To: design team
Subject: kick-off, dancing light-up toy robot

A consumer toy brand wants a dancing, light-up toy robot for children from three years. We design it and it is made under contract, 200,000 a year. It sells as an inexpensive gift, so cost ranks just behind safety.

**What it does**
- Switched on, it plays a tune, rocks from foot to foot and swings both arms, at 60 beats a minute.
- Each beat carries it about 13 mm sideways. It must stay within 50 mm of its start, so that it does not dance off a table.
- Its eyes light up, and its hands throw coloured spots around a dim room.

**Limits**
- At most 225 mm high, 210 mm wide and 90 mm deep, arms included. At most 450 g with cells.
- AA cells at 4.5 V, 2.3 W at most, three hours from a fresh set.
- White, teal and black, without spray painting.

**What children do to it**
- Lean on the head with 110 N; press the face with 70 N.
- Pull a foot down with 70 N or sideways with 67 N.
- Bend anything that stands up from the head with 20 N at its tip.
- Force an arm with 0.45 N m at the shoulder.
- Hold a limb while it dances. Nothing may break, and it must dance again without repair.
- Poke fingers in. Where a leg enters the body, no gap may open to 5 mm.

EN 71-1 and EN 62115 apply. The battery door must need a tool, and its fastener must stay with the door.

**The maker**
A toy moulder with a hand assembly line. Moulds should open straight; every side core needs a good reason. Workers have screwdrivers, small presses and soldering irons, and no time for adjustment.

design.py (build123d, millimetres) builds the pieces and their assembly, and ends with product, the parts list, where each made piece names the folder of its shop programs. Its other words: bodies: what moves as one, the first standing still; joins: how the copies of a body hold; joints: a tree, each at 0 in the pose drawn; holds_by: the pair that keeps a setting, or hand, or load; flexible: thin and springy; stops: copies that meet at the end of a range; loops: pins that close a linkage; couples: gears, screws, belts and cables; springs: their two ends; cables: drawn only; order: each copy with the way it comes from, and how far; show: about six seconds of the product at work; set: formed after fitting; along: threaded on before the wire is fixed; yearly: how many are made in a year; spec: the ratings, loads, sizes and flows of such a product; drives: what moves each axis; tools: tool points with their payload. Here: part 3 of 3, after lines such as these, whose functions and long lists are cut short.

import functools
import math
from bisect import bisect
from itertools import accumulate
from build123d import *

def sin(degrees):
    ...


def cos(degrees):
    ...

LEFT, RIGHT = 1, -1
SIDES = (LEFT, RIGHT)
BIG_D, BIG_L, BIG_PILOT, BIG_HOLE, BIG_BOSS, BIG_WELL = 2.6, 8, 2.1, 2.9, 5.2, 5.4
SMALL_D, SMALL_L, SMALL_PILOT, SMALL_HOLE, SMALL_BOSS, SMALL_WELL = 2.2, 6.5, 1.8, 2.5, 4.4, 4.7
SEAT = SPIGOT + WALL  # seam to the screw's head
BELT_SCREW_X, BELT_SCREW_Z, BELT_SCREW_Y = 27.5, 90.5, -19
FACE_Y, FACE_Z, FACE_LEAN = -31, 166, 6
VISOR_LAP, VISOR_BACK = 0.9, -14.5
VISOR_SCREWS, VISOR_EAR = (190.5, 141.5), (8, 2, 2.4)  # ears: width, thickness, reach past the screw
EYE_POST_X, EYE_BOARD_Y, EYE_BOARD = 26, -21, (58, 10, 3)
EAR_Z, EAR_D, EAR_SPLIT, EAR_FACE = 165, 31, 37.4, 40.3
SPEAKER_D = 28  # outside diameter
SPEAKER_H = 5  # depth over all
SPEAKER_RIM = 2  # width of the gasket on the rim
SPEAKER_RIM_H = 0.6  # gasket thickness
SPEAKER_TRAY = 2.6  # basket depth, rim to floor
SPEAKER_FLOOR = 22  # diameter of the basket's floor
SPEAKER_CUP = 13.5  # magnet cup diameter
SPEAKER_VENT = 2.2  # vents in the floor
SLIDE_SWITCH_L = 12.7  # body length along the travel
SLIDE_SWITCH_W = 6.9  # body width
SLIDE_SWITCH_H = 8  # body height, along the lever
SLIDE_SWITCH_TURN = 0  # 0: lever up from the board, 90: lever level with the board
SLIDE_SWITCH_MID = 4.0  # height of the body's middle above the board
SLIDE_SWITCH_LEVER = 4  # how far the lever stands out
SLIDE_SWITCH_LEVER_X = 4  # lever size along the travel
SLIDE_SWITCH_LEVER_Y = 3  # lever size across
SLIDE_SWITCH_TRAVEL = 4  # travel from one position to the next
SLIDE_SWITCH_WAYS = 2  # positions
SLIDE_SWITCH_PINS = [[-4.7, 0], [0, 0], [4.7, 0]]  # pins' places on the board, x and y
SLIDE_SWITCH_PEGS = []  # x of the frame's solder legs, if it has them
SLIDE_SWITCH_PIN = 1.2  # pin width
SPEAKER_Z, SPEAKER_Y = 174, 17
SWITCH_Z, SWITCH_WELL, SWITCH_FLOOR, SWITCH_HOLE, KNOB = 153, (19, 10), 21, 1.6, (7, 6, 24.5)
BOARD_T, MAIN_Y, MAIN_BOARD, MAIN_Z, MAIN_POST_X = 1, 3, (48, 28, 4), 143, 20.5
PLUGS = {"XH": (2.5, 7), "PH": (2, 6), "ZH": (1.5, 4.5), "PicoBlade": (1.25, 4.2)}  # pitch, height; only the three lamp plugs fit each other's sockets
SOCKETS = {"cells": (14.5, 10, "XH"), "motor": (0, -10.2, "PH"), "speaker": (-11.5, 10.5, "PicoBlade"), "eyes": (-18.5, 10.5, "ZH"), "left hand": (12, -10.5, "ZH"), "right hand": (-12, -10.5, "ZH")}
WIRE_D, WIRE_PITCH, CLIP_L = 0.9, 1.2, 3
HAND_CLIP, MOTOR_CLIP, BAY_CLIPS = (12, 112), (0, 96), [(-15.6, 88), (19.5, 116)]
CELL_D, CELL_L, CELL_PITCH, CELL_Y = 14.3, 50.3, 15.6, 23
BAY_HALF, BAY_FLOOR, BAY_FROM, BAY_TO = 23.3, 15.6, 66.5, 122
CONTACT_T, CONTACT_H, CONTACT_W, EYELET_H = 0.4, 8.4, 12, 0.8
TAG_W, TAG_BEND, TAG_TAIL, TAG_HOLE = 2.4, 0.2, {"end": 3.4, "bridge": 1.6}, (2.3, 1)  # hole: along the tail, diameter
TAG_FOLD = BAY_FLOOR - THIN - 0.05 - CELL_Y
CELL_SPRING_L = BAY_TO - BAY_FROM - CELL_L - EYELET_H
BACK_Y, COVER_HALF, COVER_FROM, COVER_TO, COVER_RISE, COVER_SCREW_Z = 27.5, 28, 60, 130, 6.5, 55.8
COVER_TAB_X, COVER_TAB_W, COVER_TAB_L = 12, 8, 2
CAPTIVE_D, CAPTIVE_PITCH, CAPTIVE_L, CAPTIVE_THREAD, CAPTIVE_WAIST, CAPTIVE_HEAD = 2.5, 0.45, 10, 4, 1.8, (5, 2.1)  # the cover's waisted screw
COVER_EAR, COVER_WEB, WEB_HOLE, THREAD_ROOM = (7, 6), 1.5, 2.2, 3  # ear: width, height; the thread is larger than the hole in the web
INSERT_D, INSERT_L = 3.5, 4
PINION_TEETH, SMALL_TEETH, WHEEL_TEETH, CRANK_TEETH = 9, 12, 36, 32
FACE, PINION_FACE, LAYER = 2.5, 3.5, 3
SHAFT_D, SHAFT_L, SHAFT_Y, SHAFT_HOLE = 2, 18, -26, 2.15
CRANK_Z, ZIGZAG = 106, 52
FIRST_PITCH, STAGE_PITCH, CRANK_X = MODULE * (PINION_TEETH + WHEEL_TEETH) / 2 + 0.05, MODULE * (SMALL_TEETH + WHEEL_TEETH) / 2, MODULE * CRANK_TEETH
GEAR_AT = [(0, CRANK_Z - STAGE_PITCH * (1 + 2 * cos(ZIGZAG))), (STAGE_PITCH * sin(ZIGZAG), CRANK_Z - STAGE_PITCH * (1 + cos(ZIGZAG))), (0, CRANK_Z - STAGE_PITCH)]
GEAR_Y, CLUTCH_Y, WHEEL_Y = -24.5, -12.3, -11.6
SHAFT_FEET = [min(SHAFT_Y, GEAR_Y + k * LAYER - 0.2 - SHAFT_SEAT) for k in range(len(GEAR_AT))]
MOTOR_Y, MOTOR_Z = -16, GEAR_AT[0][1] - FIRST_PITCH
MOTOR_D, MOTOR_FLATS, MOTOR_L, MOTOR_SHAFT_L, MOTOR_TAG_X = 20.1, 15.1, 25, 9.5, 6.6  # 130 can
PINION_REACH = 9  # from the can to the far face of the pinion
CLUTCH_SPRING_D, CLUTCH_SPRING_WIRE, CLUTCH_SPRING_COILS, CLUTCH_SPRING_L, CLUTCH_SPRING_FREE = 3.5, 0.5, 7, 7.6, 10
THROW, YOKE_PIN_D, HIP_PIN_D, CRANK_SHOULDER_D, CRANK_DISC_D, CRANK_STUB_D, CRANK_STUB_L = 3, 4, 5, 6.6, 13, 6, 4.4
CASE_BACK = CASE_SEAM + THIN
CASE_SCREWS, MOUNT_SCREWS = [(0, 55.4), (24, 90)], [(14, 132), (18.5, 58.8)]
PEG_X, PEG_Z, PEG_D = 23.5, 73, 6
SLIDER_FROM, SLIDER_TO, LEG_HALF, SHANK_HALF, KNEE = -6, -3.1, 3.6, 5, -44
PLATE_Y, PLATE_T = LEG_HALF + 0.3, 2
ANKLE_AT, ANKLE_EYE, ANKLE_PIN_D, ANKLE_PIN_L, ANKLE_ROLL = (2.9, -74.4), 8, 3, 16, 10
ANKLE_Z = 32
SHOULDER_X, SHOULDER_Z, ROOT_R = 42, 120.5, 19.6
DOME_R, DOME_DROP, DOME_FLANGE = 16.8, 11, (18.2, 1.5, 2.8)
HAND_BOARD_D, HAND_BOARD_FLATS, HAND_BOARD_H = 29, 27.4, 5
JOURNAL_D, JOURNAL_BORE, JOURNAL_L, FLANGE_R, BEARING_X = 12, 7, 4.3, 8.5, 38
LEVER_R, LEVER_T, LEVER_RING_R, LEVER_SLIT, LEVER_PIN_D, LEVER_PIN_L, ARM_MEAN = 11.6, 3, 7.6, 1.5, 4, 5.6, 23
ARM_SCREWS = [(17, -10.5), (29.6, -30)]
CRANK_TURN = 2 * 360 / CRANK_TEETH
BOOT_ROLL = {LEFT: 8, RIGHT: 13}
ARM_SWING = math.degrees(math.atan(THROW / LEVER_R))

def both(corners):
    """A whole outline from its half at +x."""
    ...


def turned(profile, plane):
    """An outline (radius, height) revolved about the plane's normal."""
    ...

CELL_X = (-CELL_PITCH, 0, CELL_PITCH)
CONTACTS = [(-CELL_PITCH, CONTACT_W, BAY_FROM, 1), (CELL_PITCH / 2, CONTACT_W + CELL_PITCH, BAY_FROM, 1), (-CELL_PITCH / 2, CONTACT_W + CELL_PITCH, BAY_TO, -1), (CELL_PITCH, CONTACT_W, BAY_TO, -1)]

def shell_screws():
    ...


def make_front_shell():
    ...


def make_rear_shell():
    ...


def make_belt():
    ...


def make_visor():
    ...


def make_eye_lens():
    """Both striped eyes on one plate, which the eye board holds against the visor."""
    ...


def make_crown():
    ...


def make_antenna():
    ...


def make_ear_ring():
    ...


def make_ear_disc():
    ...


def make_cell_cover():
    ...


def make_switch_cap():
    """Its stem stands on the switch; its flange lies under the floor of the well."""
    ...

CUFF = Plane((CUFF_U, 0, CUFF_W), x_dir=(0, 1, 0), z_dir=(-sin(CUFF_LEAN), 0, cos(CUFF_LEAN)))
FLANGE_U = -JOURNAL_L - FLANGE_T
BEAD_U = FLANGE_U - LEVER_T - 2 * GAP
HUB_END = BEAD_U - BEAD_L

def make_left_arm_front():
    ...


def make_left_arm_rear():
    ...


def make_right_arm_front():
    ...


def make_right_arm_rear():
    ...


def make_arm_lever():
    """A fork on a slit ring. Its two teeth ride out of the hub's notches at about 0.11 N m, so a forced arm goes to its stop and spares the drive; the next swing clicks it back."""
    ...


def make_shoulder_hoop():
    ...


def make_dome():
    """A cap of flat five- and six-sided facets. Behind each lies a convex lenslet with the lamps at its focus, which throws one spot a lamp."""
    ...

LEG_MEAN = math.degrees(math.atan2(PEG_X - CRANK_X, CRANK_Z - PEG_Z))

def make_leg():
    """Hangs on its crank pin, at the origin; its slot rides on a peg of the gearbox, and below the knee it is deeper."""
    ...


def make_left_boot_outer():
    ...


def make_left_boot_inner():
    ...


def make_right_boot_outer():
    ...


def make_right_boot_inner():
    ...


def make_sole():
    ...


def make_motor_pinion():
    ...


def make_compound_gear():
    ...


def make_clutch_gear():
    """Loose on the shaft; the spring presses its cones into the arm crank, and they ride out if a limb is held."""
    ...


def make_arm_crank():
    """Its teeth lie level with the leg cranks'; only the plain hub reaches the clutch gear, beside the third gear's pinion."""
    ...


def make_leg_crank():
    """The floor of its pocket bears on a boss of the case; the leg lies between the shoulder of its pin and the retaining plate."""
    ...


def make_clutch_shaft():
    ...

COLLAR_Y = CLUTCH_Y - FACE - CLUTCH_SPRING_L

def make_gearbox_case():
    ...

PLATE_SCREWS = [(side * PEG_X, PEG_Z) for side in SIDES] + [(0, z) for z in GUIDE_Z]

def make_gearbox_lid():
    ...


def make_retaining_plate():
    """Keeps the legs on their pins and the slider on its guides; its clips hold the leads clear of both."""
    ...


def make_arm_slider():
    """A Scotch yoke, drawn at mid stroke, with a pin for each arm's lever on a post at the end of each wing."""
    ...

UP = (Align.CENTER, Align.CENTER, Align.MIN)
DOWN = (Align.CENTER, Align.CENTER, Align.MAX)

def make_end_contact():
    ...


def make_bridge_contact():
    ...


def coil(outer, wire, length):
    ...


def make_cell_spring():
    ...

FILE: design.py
def make_clutch_spring():
    return coil(CLUTCH_SPRING_D, CLUTCH_SPRING_WIRE, CLUTCH_SPRING_L)


def make_main_board():
    with BuildPart() as board:
        with BuildSketch():
            RectangleRounded(*MAIN_BOARD)
            with Locations(*[(side * MAIN_POST_X, 0) for side in SIDES]):
                Circle(SMALL_HOLE / 2, mode=Mode.SUBTRACT)
            with Locations(*[(x, SWITCH_Z - MAIN_Z) for x, _ in SLIDE_SWITCH_PINS]):
                Circle(SWITCH_HOLE / 2, mode=Mode.SUBTRACT)
        extrude(amount=BOARD_T)
    return board.part


def make_eye_board():
    with BuildPart() as board:
        with BuildSketch():
            RectangleRounded(*EYE_BOARD)
            with Locations(*[(side * EYE_POST_X, 0) for side in SIDES]):
                Circle(SMALL_HOLE / 2, mode=Mode.SUBTRACT)
        extrude(amount=BOARD_T)
    return board.part


def make_hand_board():
    with BuildPart() as board:
        with BuildSketch():
            Circle(HAND_BOARD_D / 2)
            Rectangle(HAND_BOARD_FLATS, HAND_BOARD_D + 1, mode=Mode.INTERSECT)
        extrude(amount=BOARD_T)
    return board.part


# ---------------------------------------------------------------- bought parts


def tapping_screw(d, length):
    head, high = 1.9 * d, 0.83 * d
    with BuildPart() as screw:
        add(turned([(0, -length), (0.1 * d, -length), (d / 2, 0.8 * d - length), (d / 2, 0), (head / 2, 0), (head / 2, high, 0.4 * d), (0, high)], Plane.XY))
        with Locations((0, 0, high)):
            Box(0.9 * d, 0.22 * d, high, mode=Mode.SUBTRACT)
            Box(0.22 * d, 0.9 * d, high, mode=Mode.SUBTRACT)
    return screw.part


def make_big_screw():
    return tapping_screw(BIG_D, BIG_L)


def make_small_screw():
    return tapping_screw(SMALL_D, SMALL_L)


def make_cover_screw():
    """Driven once through the cover's web; from then on its waist floats there."""
    (head, high), r, waist = CAPTIVE_HEAD, CAPTIVE_D / 2, CAPTIVE_WAIST / 2
    start = CAPTIVE_THREAD - CAPTIVE_L
    with BuildPart() as screw:
        add(turned([(0, -CAPTIVE_L), (r - 0.3, -CAPTIVE_L), (r, 0.3 - CAPTIVE_L), (r, start), (waist, start), (waist, 0), (head / 2, 0), (head / 2, high, 1), (0, high)], Plane.XY))
        with Locations((0, 0, high)):
            Box(0.9 * CAPTIVE_D, 0.22 * CAPTIVE_D, high, mode=Mode.SUBTRACT)
            Box(0.22 * CAPTIVE_D, 0.9 * CAPTIVE_D, high, mode=Mode.SUBTRACT)
    return screw.part


def make_insert():
    with BuildPart() as insert:
        Cylinder(INSERT_D / 2, INSERT_L, align=DOWN)
        Cylinder(CAPTIVE_D / 2, INSERT_L, align=DOWN, mode=Mode.SUBTRACT)
    return insert.part


def dowel(d, length):
    with BuildPart() as pin:
        Cylinder(d / 2, length, align=UP)
        chamfer(pin.edges().filter_by(GeomType.CIRCLE), d / 10)
    return pin.part


def make_gear_shaft():
    return dowel(SHAFT_D, SHAFT_L)


def make_ankle_pin():
    return dowel(ANKLE_PIN_D, ANKLE_PIN_L)


def make_cell():
    r, shoulder = CELL_D / 2, CELL_L - 1.2
    with BuildPart() as cell:
        add(turned([(0, 0), (r - 0.4, 0), (r, 0.5), (r, shoulder - 0.5), (r - 0.4, shoulder), (2.55, shoulder), (2.55, CELL_L), (0, CELL_L)], Plane.XY))
    return cell.part


def make_motor():
    with BuildPart() as motor:
        for inset, top, length in ((0, 0, MOTOR_L - 5), (1, 5 - MOTOR_L, 5)):  # steel can, plastic end cap
            with BuildSketch(Plane.XY.offset(top)):
                Circle((MOTOR_D - inset) / 2)
                Rectangle(MOTOR_D + 1, MOTOR_FLATS - inset, mode=Mode.INTERSECT)
            extrude(amount=-length)
        fillet(motor.faces().sort_by(Axis.Z)[-1].edges(), 0.9)
        Cylinder(3.05, 1.6, align=UP)
        Cylinder(SHAFT_D / 2 + 0.02, 5.2, mode=Mode.SUBTRACT)
        with Locations((0, 0, -MOTOR_L)):
            Cylinder(3.05, 1.5, align=DOWN)
            with Locations(*[(side * MOTOR_TAG_X, 0) for side in SIDES]):
                Box(0.4, 2, 3, align=DOWN)
    return motor.part


def make_motor_shaft():
    with BuildPart() as shaft:
        with Locations((0, 0, -2.5)):
            Cylinder(SHAFT_D / 2, MOTOR_SHAFT_L + 2.5, align=UP)
        chamfer(shaft.edges().group_by(Axis.Z)[-1], 0.2)
    return shaft.part


def make_speaker_basket():
    a, b, g = SPEAKER_D / 2 - SPEAKER_RIM - 0.8, SPEAKER_FLOOR / 2, -SPEAKER_RIM_H
    with BuildPart() as basket:
        with BuildSketch(Plane.XZ):  # 0.5 mm sheet, pressed to a tray with a flat rim
            with BuildLine():
                Polyline((0, -SPEAKER_TRAY), (b, -SPEAKER_TRAY), (a, g), (SPEAKER_D / 2, g), (SPEAKER_D / 2, g - 0.5), (a + 0.5, g - 0.5), (b + 0.4, -SPEAKER_TRAY - 0.5), (0, -SPEAKER_TRAY - 0.5), close=True)
            make_face()
        revolve(axis=Axis.Z)
        with PolarLocations((SPEAKER_CUP + SPEAKER_FLOOR) / 4, 6):
            Cylinder(SPEAKER_VENT / 2, 100, mode=Mode.SUBTRACT)
        with Locations((0, 0, -SPEAKER_H)):
            Cylinder(SPEAKER_CUP / 2, SPEAKER_H - SPEAKER_TRAY, align=(Align.CENTER, Align.CENTER, Align.MIN))  # the magnet in its cup
        fillet(basket.edges().group_by(Axis.Z)[0], 0.5)
    return basket.part


def make_speaker_cone():
    a, g, c = SPEAKER_D / 2 - SPEAKER_RIM, -SPEAKER_RIM_H, SPEAKER_CUP * 0.36
    roll, low = 0.07 * SPEAKER_D, -SPEAKER_TRAY + 0.6
    with BuildPart() as cone:
        with BuildSketch(Plane.XZ):  # rim, roll, cone and dome: one curve drawn twice, 0.25 mm apart
            with BuildLine():
                for up in (0, 0.25):
                    Line((a - 0.02, g + up), (a - 0.8, g + up))
                    ThreePointArc((a - 0.8, g + up), (a - 0.8 - roll / 2, g + up + 0.1 * roll), (a - 0.8 - roll, g + up))
                    Line((a - 0.8 - roll, g + up), (c, low + up))
                    ThreePointArc((c, low + up), (c / 2, low + up + 0.19 * c), (0, low + up + 0.25 * c))
                Line((a - 0.02, g), (a - 0.02, g + 0.25))
                Line((0, low + 0.25 * c), (0, low + 0.25 * c + 0.25))
            make_face()
        revolve(axis=Axis.Z)
    return cone.part


def make_speaker_gasket():
    with BuildPart() as gasket:
        Cylinder(SPEAKER_D / 2, SPEAKER_RIM_H, align=(Align.CENTER, Align.CENTER, Align.MAX))
        Cylinder(SPEAKER_D / 2 - SPEAKER_RIM, SPEAKER_RIM_H, align=(Align.CENTER, Align.CENTER, Align.MAX), mode=Mode.SUBTRACT)
    return gasket.part


def make_speaker_terminals():
    wide = (SPEAKER_FLOOR - SPEAKER_CUP) / 2 - 0.6
    with BuildPart() as terminals:
        with Locations((0, -(SPEAKER_FLOOR + SPEAKER_CUP) / 4, -SPEAKER_TRAY - 0.5)):
            Box(SPEAKER_CUP * 0.38, wide, 0.6, align=(Align.CENTER, Align.CENTER, Align.MAX))
        with Locations((-SPEAKER_CUP * 0.1, -(SPEAKER_FLOOR + SPEAKER_CUP) / 4, -SPEAKER_TRAY - 1.1), (SPEAKER_CUP * 0.1, -(SPEAKER_FLOOR + SPEAKER_CUP) / 4, -SPEAKER_TRAY - 1.1)):
            Cylinder(min(wide, SPEAKER_CUP * 0.2) * 0.4, 0.2, align=(Align.CENTER, Align.CENTER, Align.MAX))  # solder
    return terminals.part


def make_slide_switch_body():
    run = SLIDE_SWITCH_TRAVEL * (SLIDE_SWITCH_WAYS - 1)
    with BuildPart() as body:
        with Locations(Location((0, 0, SLIDE_SWITCH_MID), (SLIDE_SWITCH_TURN, 0, 0))):
            Box(SLIDE_SWITCH_L - 0.4, SLIDE_SWITCH_W - 0.4, SLIDE_SWITCH_H)  # base
            with Locations((0, 0, 0.4)):
                Box(SLIDE_SWITCH_L, SLIDE_SWITCH_W, SLIDE_SWITCH_H - 0.8)  # steel frame folded round it
            with Locations((0, 0, SLIDE_SWITCH_H / 2)):
                Box(SLIDE_SWITCH_LEVER_X + run + 0.2, SLIDE_SWITCH_LEVER_Y + 0.2, 2, mode=Mode.SUBTRACT)
        with Locations(*[(x, y, -1.2) for x, y in SLIDE_SWITCH_PINS]):
            Box(SLIDE_SWITCH_PIN, 0.4, 4)
        for x in SLIDE_SWITCH_PEGS:
            with Locations((x, 0, -1)):
                Box(0.3, 1.1, 4)
    return body.part


def make_slide_switch_lever():
    with BuildPart() as lever:  # drawn at the -x end of its travel
        with Locations(Location((-SLIDE_SWITCH_TRAVEL * (SLIDE_SWITCH_WAYS - 1) / 2, 0, SLIDE_SWITCH_MID), (SLIDE_SWITCH_TURN, 0, 0))):
            with Locations((0, 0, SLIDE_SWITCH_H / 2 - 0.95)):
                Box(SLIDE_SWITCH_LEVER_X, SLIDE_SWITCH_LEVER_Y, SLIDE_SWITCH_LEVER + 0.95, align=(Align.CENTER, Align.CENTER, Align.MIN))
    return lever.part

# ---------------------------------------------------------------- places


def in_mesh(turn, count, at, other_count, other_at):
    """The angle of a gear whose teeth fall into the gaps of one that stands at the angle turn."""
    way = math.degrees(math.atan2(other_at[1] - at[1], other_at[0] - at[0]))
    return way + 180 + 180 / other_count - (turn - way) * count / other_count


def about_y(x, y, z, turn):
    """A place on an axis along y, turned from +x toward +z."""
    return Location((x, y, z), (0, -turn, 0))


def spot(place, *point):
    return list((place * Location(point)).position)


def crank_place(side, turn=0):
    return about_y(side * CRANK_X, 0, CRANK_Z, 90 + side * 90 + CRANK_TURN + turn)


def leg_lean(side, turn=0):
    x, _, z = spot(crank_place(side, turn), THROW, 0, 0)
    return math.degrees(math.atan2(PEG_X - side * x, z - PEG_Z))


def leg_place(side, turn=0):
    return about_y(*spot(crank_place(side, turn), THROW, 0, 0), side * leg_lean(side, turn)) * HALF_TURN[side]


BACKWARD, FORWARD = (-90, 0, 0), (90, 0, 0)  # where a piece's +z looks
NAMES = {LEFT: "left", RIGHT: "right"}
HALF_TURN = {LEFT: Location(), RIGHT: Rot(0, 0, 180)}

GEAR_TURN = [90]  # pinion, three compound gears, clutch gear
for at, other_at, count in zip([(0, CRANK_Z), *GEAR_AT[::-1]], [*GEAR_AT[::-1], (0, MOTOR_Z)], [SMALL_TEETH] * 3 + [PINION_TEETH]):
    GEAR_TURN.insert(0, in_mesh(GEAR_TURN[0], WHEEL_TEETH, at, count, other_at) % 360)

CRANK = {side: crank_place(side) for side in SIDES}
CRANK_PIN = {side: spot(CRANK[side], THROW, 0, 0) for side in SIDES}
LEG_LEAN = {side: leg_lean(side) for side in SIDES}
LEG = {side: leg_place(side) for side in SIDES}
ANKLE = {side: spot(LEG[side], ANKLE_AT[0], 0, ANKLE_AT[1]) for side in SIDES}
BOOT = {side: about_y(*ANKLE[side], side * BOOT_ROLL[side]) * Pos(0, 0, -ANKLE_Z) for side in SIDES}
ANKLE_RANGE = {side: [end - BOOT_ROLL[side] + LEG_LEAN[side] - LEG_MEAN for end in (-ANKLE_ROLL, ANKLE_ROLL)] for side in SIDES}
ARM = {side: Location((side * SHOULDER_X, 0, SHOULDER_Z), (-ARM_MEAN - ARM_SWING, 0, 0)) for side in SIDES}
LEVER = {side: ARM[side] * Rot(ARM_MEAN, 0, 0) * Plane((side * (FLANGE_U + BEAD_U) / 2, 0, 0), x_dir=(0, 1, 0), z_dir=(1, 0, 0)).location for side in SIDES}
HAND = {side: ARM[side] * HALF_TURN[side] * CUFF.location for side in SIDES}
LAMP_BOARD = Location((0, 0, HAND_BOARD_H + BOARD_T), (0, 180, 0))
# Cells in series, from the negative end: x, the face under its spring, the way its plus looks
CELLS = [(x, BAY_FROM if way > 0 else BAY_TO, way) for x, way in zip(CELL_X, (1, -1, 1))]

SCREWS = {
    "Screw 2.6": {
        "mount": [Location((x, CASE_BACK, z), BACKWARD) for x, z in both(MOUNT_SCREWS)],
        "plate": [Location((x, PLATE_Y + PLATE_T, z), BACKWARD) for x, z in PLATE_SCREWS],
        "shell": [Location((x, SEAT, z), BACKWARD) for x, z, _ in shell_screws()],
        **{f"{NAMES[side]} arm": [ARM[side] * Location((side * u, SEAT, w), BACKWARD) for u, w in ARM_SCREWS] for side in SIDES},
    },
    "Screw 2.2": {
        "case": [Location((x, CASE_BACK, z), BACKWARD) for x, z in both(CASE_SCREWS)],
        "belt": [Location((side * BELT_SCREW_X, BELT_SCREW_Y, BELT_SCREW_Z), BACKWARD) for side in SIDES],
        "visor": [Location((0, VISOR_BACK, z), BACKWARD) for z in VISOR_SCREWS],
        "eye board": [Location((side * EYE_POST_X, EYE_BOARD_Y + BOARD_T, FACE_Z), BACKWARD) for side in SIDES],
        "main board": [Location((side * MAIN_POST_X, MAIN_Y, MAIN_Z), BACKWARD) for side in SIDES],
    },
}


def screws(group):
    """The copies that fasten one thing."""
    return [f"{name}-{k}" for name, groups in SCREWS.items() for k, owner in enumerate((key for key in groups for _ in groups[key]), 1) if owner == group]


def upright(x, z, way):
    return Location((x, CELL_Y, z), (0, 90 - way * 90, 0))


if __name__ == "__main__":
    big_screw, small_screw, gear_shaft, ankle_pin, cell = make_big_screw(), make_small_screw(), make_gear_shaft(), make_ankle_pin(), make_cell()
    ear_disc, compound_gear, leg_crank, leg, sole = make_ear_disc(), make_compound_gear(), make_leg_crank(), make_leg(), make_sole()
    shoulder_hoop, arm_lever, dome, hand_board = make_shoulder_hoop(), make_arm_lever(), make_dome(), make_hand_board()
    end_contact, bridge_contact, cell_spring = make_end_contact(), make_bridge_contact(), make_cell_spring()
    assembly = Compound(children=[
        Location() * make_front_shell(),  # Front shell-1
        Location() * make_rear_shell(),  # Rear shell-1
        Location() * make_belt(),  # Belt-1
        Location() * make_visor(),  # Visor-1
        Location() * make_eye_lens(),  # Eye lens-1
        Location() * make_crown(),  # Crown-1
        Location() * make_antenna(),  # Antenna-1
        Location() * make_ear_ring(),  # Ear ring-1
        *[Location((side * EAR_FACE, 0, EAR_Z), (0, side * 90, 0)) * ear_disc for side in SIDES],  # Ear disc
        Location() * make_cell_cover(),  # Cell cover-1
        Location((0, BACK_Y + COVER_EAR[1], COVER_SCREW_Z), BACKWARD) * make_cover_screw(),  # Cover screw-1
        Location((0, BACK_Y, COVER_SCREW_Z), BACKWARD) * make_insert(),  # Insert-1
        Location() * make_gearbox_case(),  # Gearbox case-1
        Location() * make_gearbox_lid(),  # Gearbox lid-1
        Location() * make_retaining_plate(),  # Retaining plate-1
        Location((0, MOTOR_Y, MOTOR_Z), FORWARD) * make_motor(),  # Motor-1
        Location((0, MOTOR_Y, MOTOR_Z), FORWARD) * make_motor_shaft(),  # Motor shaft-1
        about_y(0, MOTOR_Y - PINION_REACH, MOTOR_Z, GEAR_TURN[0]) * make_motor_pinion(),  # Motor pinion-1
        *[Location((x, foot, z), BACKWARD) * gear_shaft for (x, z), foot in zip(GEAR_AT, SHAFT_FEET)],  # Gear shaft
        *[about_y(x, GEAR_Y + k * LAYER, z, GEAR_TURN[k + 1]) * compound_gear for k, (x, z) in enumerate(GEAR_AT)],  # Compound gear
        about_y(0, CLUTCH_Y, CRANK_Z, GEAR_TURN[-1]) * make_clutch_gear(),  # Clutch gear-1
        Location((0, COLLAR_Y, CRANK_Z), BACKWARD) * make_clutch_spring(),  # Clutch spring-1
        Location((0, SHAFT_Y, CRANK_Z), BACKWARD) * make_clutch_shaft(),  # Clutch shaft-1
        about_y(0, 0, CRANK_Z, GEAR_TURN[-1]) * make_arm_crank(),  # Arm crank-1
        *[CRANK[side] * leg_crank for side in SIDES],  # Leg crank
        Location((0, 0, THROW)) * make_arm_slider(),  # Arm slider-1
        ARM[LEFT] * make_left_arm_front(),  # Left arm front-1
        ARM[LEFT] * make_left_arm_rear(),  # Left arm rear-1
        ARM[RIGHT] * make_right_arm_front(),  # Right arm front-1
        ARM[RIGHT] * make_right_arm_rear(),  # Right arm rear-1
        *[ARM[side] * HALF_TURN[side] * shoulder_hoop for side in SIDES],  # Shoulder hoop
        *[LEVER[side] * arm_lever for side in SIDES],  # Arm lever
        *[HAND[side] * dome for side in SIDES],  # Dome
        *[HAND[side] * LAMP_BOARD * hand_board for side in SIDES],  # Hand board
        *[LEG[side] * leg for side in SIDES],  # Leg
        *[BOOT[side] * Location((0, -ANKLE_PIN_L / 2, ANKLE_Z), BACKWARD) * ankle_pin for side in SIDES],  # Ankle pin
        BOOT[LEFT] * make_left_boot_outer(),  # Left boot outer-1
        BOOT[LEFT] * make_left_boot_inner(),  # Left boot inner-1
        BOOT[RIGHT] * make_right_boot_outer(),  # Right boot outer-1
        BOOT[RIGHT] * make_right_boot_inner(),  # Right boot inner-1
        *[BOOT[side] * sole for side in SIDES],  # Sole
        *[upright(x, z, way) * end_contact for x, length, z, way in CONTACTS if length == CONTACT_W],  # End contact
        *[upright(x, z, way) * bridge_contact for x, length, z, way in CONTACTS if length > CONTACT_W],  # Bridge contact
        *[upright(x, z, way) * cell_spring for x, z, way in CELLS],  # Cell spring
        *[upright(x, z + way * CELL_SPRING_L, way) * cell for x, z, way in CELLS],  # Cell
        Location((0, MAIN_Y - BOARD_T, MAIN_Z), BACKWARD) * Rot(0, 0, 180) * make_main_board(),  # Main board-1
        Location((0, EYE_BOARD_Y + BOARD_T, FACE_Z), FORWARD) * make_eye_board(),  # Eye board-1
        Location((0, SPEAKER_Y, SPEAKER_Z), BACKWARD) * make_speaker_basket(),  # Speaker basket-1
        Location((0, SPEAKER_Y, SPEAKER_Z), BACKWARD) * make_speaker_cone(),  # Speaker cone-1
        Location((0, SPEAKER_Y, SPEAKER_Z), BACKWARD) * make_speaker_gasket(),  # Speaker gasket-1
        Location((0, SPEAKER_Y, SPEAKER_Z), BACKWARD) * make_speaker_terminals(),  # Speaker terminals-1
        Location((0, MAIN_Y, SWITCH_Z), BACKWARD) * make_slide_switch_body(),  # Switch-1
        Location((0, MAIN_Y, SWITCH_Z), BACKWARD) * make_slide_switch_lever(),  # Switch lever-1
        Location((-SLIDE_SWITCH_TRAVEL / 2, 0, SWITCH_Z)) * make_switch_cap(),  # Switch cap-1
        *[place * big_screw for places in SCREWS["Screw 2.6"].values() for place in places],  # Screw 2.6
        *[place * small_screw for places in SCREWS["Screw 2.2"].values() for place in places],  # Screw 2.2
    ])


# ---------------------------------------------------------------- wiring

WIRE_BEND, PAD_PITCH = 3.5, 2.54
HAND_PADS, EYE_PADS = (0, 9), (0, 0)  # middle of the two solder pads on each lamp board
POLES = {-0.5: "red", 0.5: "black"}  # a lead's place in its pair, and its colour


def wire(pole, *points):
    """A lead through points (x, y, z) of the torso, or (x, y, z, body), that ends square in its plug."""
    at = [Vector(p[:3]) for p in points]
    legs = [(b - a).normalized() for a, b in zip(at, at[1:])]
    ways = [(a + b).normalized() for a, b in zip(legs[:1] + legs, legs)] + [Vector(0, -1, 0)]
    return {"d": WIRE_D, "finish": f"{POLES[pole]} plastic", "through": [[p[3] if len(p) > 3 else "torso", list(p[:3]), list(way)] for p, way in zip(points, ways)]}


def plug(name, pole):
    """The last bend of a lead, from the nearer edge of the main board into its plug."""
    x, z, family = SOCKETS[name]
    pitch, high = PLUGS[family]
    bend = [(x - pitch * pole, MAIN_Y + high + 0.5 + WIRE_BEND * sin(a), MAIN_Z + z + math.copysign(WIRE_BEND, z) * (1 - cos(a))) for a in (90, 60, 30, 0)]
    return [*bend, (x - pitch * pole, MAIN_Y + high - 1, MAIN_Z + z)]


def beside(pole, *points):
    """One lead of a pair that lies flat across x."""
    return [(x - WIRE_PITCH * pole, y, z) for x, y, z in points]


def clipped(clip, y):
    """A straight run up through a clip."""
    return [(clip[0], y, clip[1] + CLIP_L * k / 2) for k in (-3, -1, 1, 3)]


def hand_lead(side, pole):
    """From the lamp board up the arm, out of the hub behind the slider, and through a slack loop and a clip to the main board."""
    pad = HAND[side] * LAMP_BOARD * Pos(HAND_PADS[0] + PAD_PITCH * pole, HAND_PADS[1])
    y = -WIRE_PITCH * pole * side
    arm = [spot(pad, 0, 0, 0), spot(pad, 0, 0, -4), *(spot(ARM[side], side * u, v + y, w) for u, v, w in ((22, -1, -31), (24.2, -2, -22), (23.4, -2.5, -14), (19.6, -2.5, -6.8), (11, -1.2, -1), (2, 0, 0)))]
    slack = [(SHOULDER_X + HUB_END, 0.5, SHOULDER_Z), (27.5, 3, 119), (24, 7.5, 113), (21.5, 8.5, 104.5), (17, 8.2, 101.5), (13, 7.7, 103.5), *clipped(HAND_CLIP, 7.5), (HAND_CLIP[0], 10.4, 124)]
    return [*((*p, f"{NAMES[side]} arm") for p in arm), *((side * x, v + y, z) for x, v, z in slack), *plug(f"{NAMES[side]} hand", pole)]


def motor_lead(pole):
    tag = (-2 * pole * MOTOR_TAG_X, MOTOR_Y + MOTOR_L + 2.6, MOTOR_Z + 1)
    return [tag, (*tag[:2], tag[2] + 7), (-3 * pole, 10, 86), *beside(pole, *clipped(MOTOR_CLIP, 9.4), (0, 9.8, 118)), *plug("motor", pole)]


def cell_lead(pole):
    """Up the back of the bay and into a hairpin in the head, so that it is plugged in while the rear shell lies aside."""
    x, z = (CELL_PITCH, BAY_TO) if pole < 0 else (-CELL_PITCH, BAY_FROM)
    tag = (x, CELL_Y + TAG_FOLD - CONTACT_T, z - 2 * pole * (CONTACT_T + TAG_BEND + TAG_HOLE[0]))
    run = [(x + 3, 12.2, z + 8)] if pole < 0 else [(x, 12.8, z + 2), *clipped(BAY_CLIPS[0], 13), (-12, 13, 98.5), (16, 13, 105.5), *clipped(BAY_CLIPS[1], 13), (BAY_CLIPS[1][0] - 0.5, 13.5, 129)]
    hairpin = beside(pole, (19.5, 9.5, 141), (21.5, 7.5, 154), (22, 2.5, 166), (21.5, -0.5, 175), (20, 1, 179.5), (18.5, 5, 181), (16.5, 8.5, 178.5), (15.5, 10.5, 172))
    return [tag, *run, *hairpin, *plug("cells", pole)]


def speaker_lead(pole):
    """Folded twice in the head, for the same reason."""
    x, z = -2.7 * pole, SPEAKER_Z + (SPEAKER_FLOOR + SPEAKER_CUP) / 4
    folds = beside(pole, (0, 4.5, z - 4), (-1, 4, 167), (-1.5, 2.5, 163), (-2, -1, 161.5), (-2.5, -4.5, 163.5), (-3, -5.5, 168), (-6, -5.5, 180), (-7.5, -3, 185), (-9, 2, 186.5), (-10.5, 6.5, 183.5), (-11.5, 8.5, 176))
    return [(x, SPEAKER_Y - 3.9, z), (x, SPEAKER_Y - 8.5, z), *folds, *plug("speaker", pole)]


def eye_lead(pole):
    x, y = EYE_PADS[0] + PAD_PITCH * pole, EYE_BOARD_Y + BOARD_T
    return [(x, y, FACE_Z), (x, y + 5, FACE_Z), *beside(pole, (-6, -10, 167 + 3 * pole), (-16, -4, 169 + pole), (-18.5, 5, 168), (-18.5, 10.5, 162)), *plug("eyes", pole)]


# ---------------------------------------------------------------- product

WHITE, TEAL, BLACK, NATURAL = "white plastic", "#19b5a5 plastic", "black plastic", "#efeadb plastic"
MADE = {
    ("ABS", WHITE): ["Front shell", "Rear shell", "Antenna", "Ear ring", "Cell cover", "Left arm front", "Left arm rear", "Right arm front", "Right arm rear", "Left boot outer", "Left boot inner", "Right boot outer", "Right boot inner"],
    ("ABS", TEAL): ["Belt", "Crown", "Ear disc", "Shoulder hoop", "Sole"],
    ("PA6", TEAL): ["Leg"],
    ("ABS", BLACK): ["Visor", "Switch cap", "Gearbox case", "Gearbox lid", "Retaining plate"],
    ("PS", "#4aa3f5 plastic"): ["Eye lens"],
    ("PC", "clear"): ["Dome"],
    ("acetal (POM)", NATURAL): ["Motor pinion", "Compound gear", "Clutch gear", "Arm crank", "Leg crank", "Arm slider", "Arm lever"],
    ("steel DC01", "nickel"): ["End contact", "Bridge contact"],
    ("cold-heading steel C10C", "nickel"): ["Clutch shaft"],
    ("spring steel", "nickel"): ["Cell spring"],
    ("spring steel", "steel"): ["Clutch spring"],
    ("FR4", "green plastic"): ["Main board", "Eye board"],
    ("FR4", WHITE): ["Hand board"],
}
MOTOR, SPEAKER, SWITCH = "small brushed DC motor 130, 6 V, 12500 rpm, knurled shaft", "small loudspeaker 28 x 5, 8 ohm, 0.5 W", "slide switch SPDT, 12.7 x 6.9, 4 mm travel, lever 4"
X, Y, Z = [1, 0, 0], [0, 1, 0], [0, 0, 1]
AHEAD = [0, -1, 0]
COPY = {LEFT: 1, RIGHT: 2}
GEARS = ["rotor", "first gear", "second gear", "third gear", "crank"]
SPRUNG = {"End contact-1": "Cell spring-1", "Bridge contact-2": "Cell spring-2", "Bridge contact-1": "Cell spring-3"}
GEAR_COPIES = ["Motor pinion-1", "Compound gear-1", "Compound gear-2", "Compound gear-3", "Clutch gear-1"]


def halves(side, limb_name, *kinds):
    return [f"{NAMES[side].title()} {limb_name} {kind}-1" for kind in kinds]


def way_of(place, *way):
    return list(Vector(spot(place, *way)) - place.position)


def put(copies, way=None, travel=30):
    copies = [copies] if isinstance(copies, str) else copies
    return {"put": copies, "from": way, "travel": travel} if way else {"put": copies}


def arm_steps(side):
    front, rear = halves(side, "arm", "front", "rear")
    back = way_of(ARM[side], 0, 1, 0)
    return [put(front), put([f"Dome-{COPY[side]}", f"Hand board-{COPY[side]}"], back, 40), put(rear, back, 40), put(screws(f"{NAMES[side]} arm"), back), put(f"Shoulder hoop-{COPY[side]}", [-side, 0, 0], 40), put(f"Arm lever-{COPY[side]}", [-side, 0, 0], 15)]


def leg_steps(side):
    outer, inner = halves(side, "boot", "outer", "inner")
    out, down = way_of(BOOT[side], side, 0, 0), way_of(BOOT[side], 0, 0, -1)
    shank = {"group": f"{NAMES[side]} shank", "steps": [put(f"Leg-{COPY[side]}"), put(f"Ankle pin-{COPY[side]}", Y, 20)]}
    return [shank, put(inner), put(f"@{NAMES[side]} shank", out, 40), put(outer, out, 50), put(f"Sole-{COPY[side]}", down)]


def dance(turn):
    """An eighth of a turn of the cranks. The ankles are free: each takes the angle at which both soles lie flat on one floor."""
    (x0, _, z0), (x1, _, z1) = (spot(leg_place(side, turn), ANKLE_AT[0], 0, ANKLE_AT[1]) for side in (RIGHT, LEFT))
    floor = math.degrees(math.atan2(z1 - z0, x1 - x0))
    ankles = {f"{NAMES[side]} ankle": round(side * floor - BOOT_ROLL[side] - leg_lean(side, turn) + LEG_LEAN[side], 1) for side in SIDES}
    return {"move": {"crank": turn, **ankles}, "seconds": 0.125, "steady": True}


product = {
    "name": "Dancing light-up toy robot",
    "yearly": 200000,
    "pieces": {
        **{name: {"folder": name.lower().replace(" ", "_"), "material": material, "finish": finish, **({"set": True} if name.endswith("contact") else {})} for (material, finish), names in MADE.items() for name in names},
        "Motor": {"bought": MOTOR, "material": "steel", "finish": "zinc steel", "grams": 16.6},
        "Motor shaft": {"bought": MOTOR, "material": "steel", "finish": "steel", "grams": 0.27},
        "Speaker basket": {"bought": SPEAKER, "material": "zinc steel", "finish": "zinc steel", "grams": 5.2},
        "Speaker cone": {"bought": SPEAKER, "material": "paper or polyester film", "finish": "black", "grams": 0.16, "flexible": True},
        "Speaker gasket": {"bought": SPEAKER, "material": "grey board", "finish": "grey", "grams": 0.08},
        "Speaker terminals": {"bought": SPEAKER, "material": "epoxy board with solder pads", "finish": "green", "grams": 0.03},
        "Switch": {"bought": SWITCH, "material": "zinc steel", "finish": "zinc steel", "grams": 1.54},
        "Switch lever": {"bought": SWITCH, "material": "pom", "finish": BLACK, "grams": 0.3},
        "Cell": {"bought": "CELL AA", "grams": 23},
        "Gear shaft": {"bought": f"ISO2338 {SHAFT_D}x{SHAFT_L}"},
        "Ankle pin": {"bought": f"ISO2338 {ANKLE_PIN_D}x{ANKLE_PIN_L}"},
        "Cover screw": {"bought": f"captive pan-head screw M{CAPTIVE_D} x {CAPTIVE_L}, waisted shank, thread {CAPTIVE_THREAD} long", "material": "steel", "finish": "zinc steel", "grams": 0.52, "threads": [{"male": True, "d": CAPTIVE_D, "pitch": CAPTIVE_PITCH, "from": [0, 0, CAPTIVE_THREAD - CAPTIVE_L], "to": [0, 0, -CAPTIVE_L]}]},
        "Insert": {"bought": f"INSERT M{CAPTIVE_D}x{INSERT_L}"},
        "Screw 2.6": {"bought": f"TAPPING {BIG_D}x{BIG_L}"},
        "Screw 2.2": {"bought": f"TAPPING {SMALL_D}x{SMALL_L}"},
    },
    "bodies": {
        "torso": ["Front shell-1", "Rear shell-1"],
        "rotor": ["Motor shaft-1", "Motor pinion-1"],
        **{name: [copy] for name, copy in zip(GEARS[1:4], GEAR_COPIES[1:4])},
        "crank": ["Arm crank-1", "Clutch shaft-1", "Clutch gear-1", "Clutch spring-1"],
        "slider": ["Arm slider-1"],
        **{f"{NAMES[side]} crank": [f"Leg crank-{COPY[side]}"] for side in SIDES},
        **{f"{NAMES[side]} leg": [f"Leg-{COPY[side]}"] for side in SIDES},
        **{f"{NAMES[side]} boot": [*halves(side, "boot", "outer", "inner"), f"Sole-{COPY[side]}", f"Ankle pin-{COPY[side]}"] for side in SIDES},
        **{f"{NAMES[side]} arm": [*halves(side, "arm", "front", "rear"), *(f"{name}-{COPY[side]}" for name in ("Shoulder hoop", "Arm lever", "Dome", "Hand board")), *screws(f"{NAMES[side]} arm")] for side in SIDES},  # the lever slips only when an arm is forced
        "knob": ["Switch lever-1", "Switch cap-1"],
    },
    "joins": [
        ["Motor pinion-1", "Motor shaft-1", "press"], ["Clutch shaft-1", "Arm crank-1", "press"],  # both on knurls
        *[[f"Gear shaft-{k}", "Gearbox case-1", "press"] for k in (1, 2, 3)], ["Insert-1", "Rear shell-1", "press"],
        ["Ear disc-1", "Antenna-1", "glue"], ["Ear disc-2", "Ear ring-1", "glue"],  # solvent cement, so that no child pulls them off
        *[[f"{ring}-{COPY[side]}", half, "snap"] for ring in ("Shoulder hoop", "Arm lever") for side in SIDES for half in halves(side, "arm", "front", "rear")],
        *[[*halves(side, "boot", "inner", "outer"), "glue"] for side in SIDES],  # solvent cement along the seam; two pegs locate the halves
        *[[f"Sole-{COPY[side]}", half, "glue"] for side in SIDES for half in halves(side, "boot", "inner", "outer")],  # cement thickened with ABS, on the ledge and up the rim, to fill the clearance
        *[[f"{kind} contact-{k}", "Rear shell-1", "stake"] for kind in ("End", "Bridge") for k in (1, 2)],  # by their folded tags
        *[[spring, plate, "crimp"] for plate, spring in SPRUNG.items()],  # the eyelet is spread in the closed end coil; its flare is left out
        ["Speaker gasket-1", "Rear shell-1", "glue"], ["Switch-1", "Main board-1", "solder"],
    ],
    "joints": [
        {"name": "crank", "type": "hinge", "on": "torso", "moves": "crank", "at": [0, CLUTCH_Y, CRANK_Z], "axis": Y},
        *[{"name": name, "type": "hinge", "on": "torso", "moves": name, "at": [x, GEAR_Y + k * LAYER, z], "axis": Y} for k, (name, (x, z)) in enumerate(zip(GEARS, [(0, MOTOR_Z), *GEAR_AT]))],
        *[{"name": f"{NAMES[side]} crank", "type": "hinge", "on": "torso", "moves": f"{NAMES[side]} crank", "at": [side * CRANK_X, WHEEL_Y, CRANK_Z], "axis": Y} for side in SIDES],
        *[{"name": f"{NAMES[side]} hip", "type": "hinge", "on": f"{NAMES[side]} crank", "moves": f"{NAMES[side]} leg", "at": CRANK_PIN[side], "axis": Y} for side in SIDES],
        *[{"name": f"{NAMES[side]} ankle", "type": "hinge", "on": f"{NAMES[side]} leg", "moves": f"{NAMES[side]} boot", "at": ANKLE[side], "axis": [0, -side, 0], "range": ANKLE_RANGE[side], "holds_by": "load"} for side in SIDES],  # free between its stops: the floor rolls it
        {"name": "slider", "type": "slide", "on": "torso", "moves": "slider", "at": [0, SLIDER_TO, CRANK_Z], "axis": Z, "range": [-2 * THROW, 0]},
        *[{"name": f"{NAMES[side]} shoulder", "type": "hinge", "on": "torso", "moves": f"{NAMES[side]} arm", "at": [side * (BEARING_X + 2), 0, SHOULDER_Z], "axis": X, "range": [0, 2 * ARM_SWING]} for side in SIDES],
        {"name": "switch", "type": "slide", "on": "torso", "moves": "knob", "at": [0, SWITCH_FLOOR, SWITCH_Z], "axis": X, "range": [0, SLIDE_SWITCH_TRAVEL], "holds_by": ["Switch-1", "Switch lever-1"]},  # on at 0, toward the right hand
    ],
    "stops": [
        *[{"joint": f"{NAMES[side]} ankle", "at": end, "between": [f"Leg-{COPY[side]}", half]} for side in SIDES for end, half in zip(ANKLE_RANGE[side], halves(side, "boot", "inner", "outer"))],
        *[{"joint": "switch", "at": end, "between": ["Switch lever-1", "Switch-1"]} for end in (0, SLIDE_SWITCH_TRAVEL)],
    ],
    "loops": [
        *[{"between": [f"{NAMES[side]} leg", "torso"], "type": "slot", "at": [side * PEG_X, 0, PEG_Z], "axis": Y, "along": way_of(LEG[side], 0, 0, 1)} for side in SIDES],
        {"between": ["slider", "crank"], "type": "slot", "at": [0, SLIDER_TO - 1.5, CRANK_Z + THROW], "axis": Y, "along": X},
        *[{"between": [f"{NAMES[side]} arm", "slider"], "type": "slot", "at": [LEVER[side].position.X, -LEVER_R, SHOULDER_Z + THROW], "axis": X, "along": way_of(LEVER[side], 1, 0, 0)} for side in SIDES],
    ],
    "couples": [
        *[{"follows": GEARS[k], "drive": GEARS[k + 1], "ratio": -WHEEL_TEETH / (SMALL_TEETH if k else PINION_TEETH), "between": GEAR_COPIES[k:k + 2]} for k in (3, 2, 1, 0)],
        *[{"follows": f"{NAMES[side]} crank", "drive": "crank", "ratio": -1, "between": [f"Leg crank-{COPY[side]}", "Arm crank-1"]} for side in SIDES],
    ],
    "springs": [
        {"copy": "Clutch spring-1", "from": ["crank", [0, COLLAR_Y, CRANK_Z]], "to": ["crank", [0, COLLAR_Y + CLUTCH_SPRING_L, CRANK_Z]]},
        *[{"copy": f"Cell spring-{k}", "from": ["torso", [x, CELL_Y, z]], "to": ["torso", [x, CELL_Y, z + way * CELL_SPRING_L]]} for k, (x, z, way) in enumerate(CELLS, 1)],
    ],
    # At 0.25 A the motor gives 0.6 mN m, and 108:1 at 65 % makes 42 mN m; against its load of 30 the crank runs at 60 rpm, and the clutch slips at 96
    "drives": [{"joint": "crank", "by": ["Motor-1", "Motor shaft-1"], "rated": 0.042, "peak": 0.096, "speed": 360}],
    "tools": [{"on": f"Dome-{COPY[side]}", "at": spot(HAND[side], 0, 0, -DOME_DROP), "payload_kg": 0} for side in SIDES],
    # One rail: 4.5 V from three AA cells, 0.5 A running and 0.85 A with the motor stalled, through a reverse-polarity MOSFET, a resettable fuse against shorts and the slide switch (the only stop) on the main board.
    # Dabs of hot melt relieve each pair beside its solder joints; they and the plugs are left out
    # Motor, 0.21 A running and 0.6 A stalled: H-bridge Q1 and Q4 to Q6, its own resettable fuse F2 (holds 0.25 A, trips by 0.5 A, when the can takes 1.5 W), socket J2.
    # Speaker, 0.15 A: transistor Q2, socket J3. Eyes, 25 mA: socket J4. Hands, 35 mA each: sockets J5 and J6. No brake, encoder or sensor.
    "cables": [wire(pole, *route) for pole in POLES for route in (cell_lead(pole), motor_lead(pole), speaker_lead(pole), eye_lead(pole), hand_lead(LEFT, pole), hand_lead(RIGHT, pole))],
    "order": [
        {"group": "motor", "steps": [put(["Motor-1", "Motor shaft-1"]), put("Motor pinion-1", AHEAD, 10)]},
        {"group": "clutch", "steps": [put("Clutch shaft-1"), *(put(copy, Y, 20) for copy in ("Clutch spring-1", "Clutch gear-1", "Arm crank-1"))]},
        {"group": "gearbox", "steps": [put("Gearbox case-1"), put(["Gear shaft-1", "Gear shaft-2", "Gear shaft-3"], Y), *(put(copy, Y) for copy in (*GEAR_COPIES[1:4], "@motor", "@clutch")), put(["Leg crank-1", "Leg crank-2"], Y), put("Gearbox lid-1", Y, 40), put(screws("case"), Y)]},
        {"group": "face", "steps": [put("Visor-1"), put("Eye lens-1", Y), put("Eye board-1", Y), put(screws("eye board"), Y)]},
        *[{"group": f"{NAMES[side]} arm", "steps": arm_steps(side)} for side in SIDES],
        *[{"group": f"{NAMES[side]} leg", "steps": leg_steps(side)} for side in SIDES],
        {"group": "left ear", "steps": [put("Antenna-1"), put("Ear disc-1", X, 15)]},
        {"group": "right ear", "steps": [put("Ear ring-1"), put("Ear disc-2", [-1, 0, 0], 15)]},
        {"group": "board", "steps": [put("Main board-1"), put(["Switch-1", "Switch lever-1"], Y, 15)]},
        *[{"group": f"contact {k}", "steps": [put(plate), put(spring, [0, 0, way], 10)]} for k, ((plate, spring), (_, _, way)) in enumerate(zip(SPRUNG.items(), CELLS), 1)],
        {"group": "back", "steps": [put("Rear shell-1"), put("Insert-1", Y, 10), put(["@contact 1", "@contact 2", "@contact 3", "End contact-2"], Y), put([f"Speaker {part}-1" for part in ("basket", "cone", "gasket", "terminals")], AHEAD, 40)]},
        put("Front shell-1"), put("Belt-1", AHEAD, 45), put(screws("belt"), Y),
        put("@face", Y, 45), put(screws("visor"), Y),
        put("@gearbox", Y, 45), put(screws("mount"), Y),
        put("Arm slider-1", Y, 45),
        {"put": ["@left arm", "@right arm"], "path": [[0, 4 * cos(ARM_SWING), -4 * sin(ARM_SWING)], [0, 100, 0]]},  # each fork slides on to its pin
        put(["@left leg", "@right leg"], Y, 60), put("Retaining plate-1", Y), put(screws("plate"), Y),
        put("@board", Y), put(screws("main board"), Y), put("Switch cap-1", Y),  # motor, eyes and hands are plugged in and clipped down now
        put(["Crown-1", "@left ear", "@right ear"], Y),
        # Cells and speaker are plugged in while the rear shell lies beside the front one
        put("@back", Y, 50), put(screws("shell"), Y, 40),
        put(["Cell-1", "Cell-2", "Cell-3"], Y),
        {"put": ["Cell cover-1"], "path": [[0, 0, -COVER_TAB_L - 0.2], [0, 20, 0]]}, put("Cover screw-1", Y, 15),
    ],
    "show": [{"move": {"switch": SLIDE_SWITCH_TRAVEL}, "seconds": 0.3}, {"move": {"switch": 0}, "seconds": 0.3}, {"light": True, "seconds": 0.2}, *(dance(45 * k) for k in (*range(1, 25), *range(23, -1, -1)))],
    "spec": {
        "size": [189, 81, 201], "grams": 340, "volts": 4.5, "watts": 2.3, "run_hours": 3,
        # A child leans on the head, presses the visor, pulls and wrenches a boot, bends the antenna and forces an arm
        "loads": [
            {"on": "Crown-1", "newtons": 110, "way": [0, 0, -1]}, {"on": "Visor-1", "newtons": 70, "way": Y}, {"on": "Sole-1", "newtons": 70, "way": [0, 0, -1]}, {"on": "Sole-2", "newtons": 67, "way": X},
            {"on": "Antenna-1", "newtons": 20, "way": X}, {"joint": "left shoulder", "newton_metres": 0.45},
        ],
    },
}
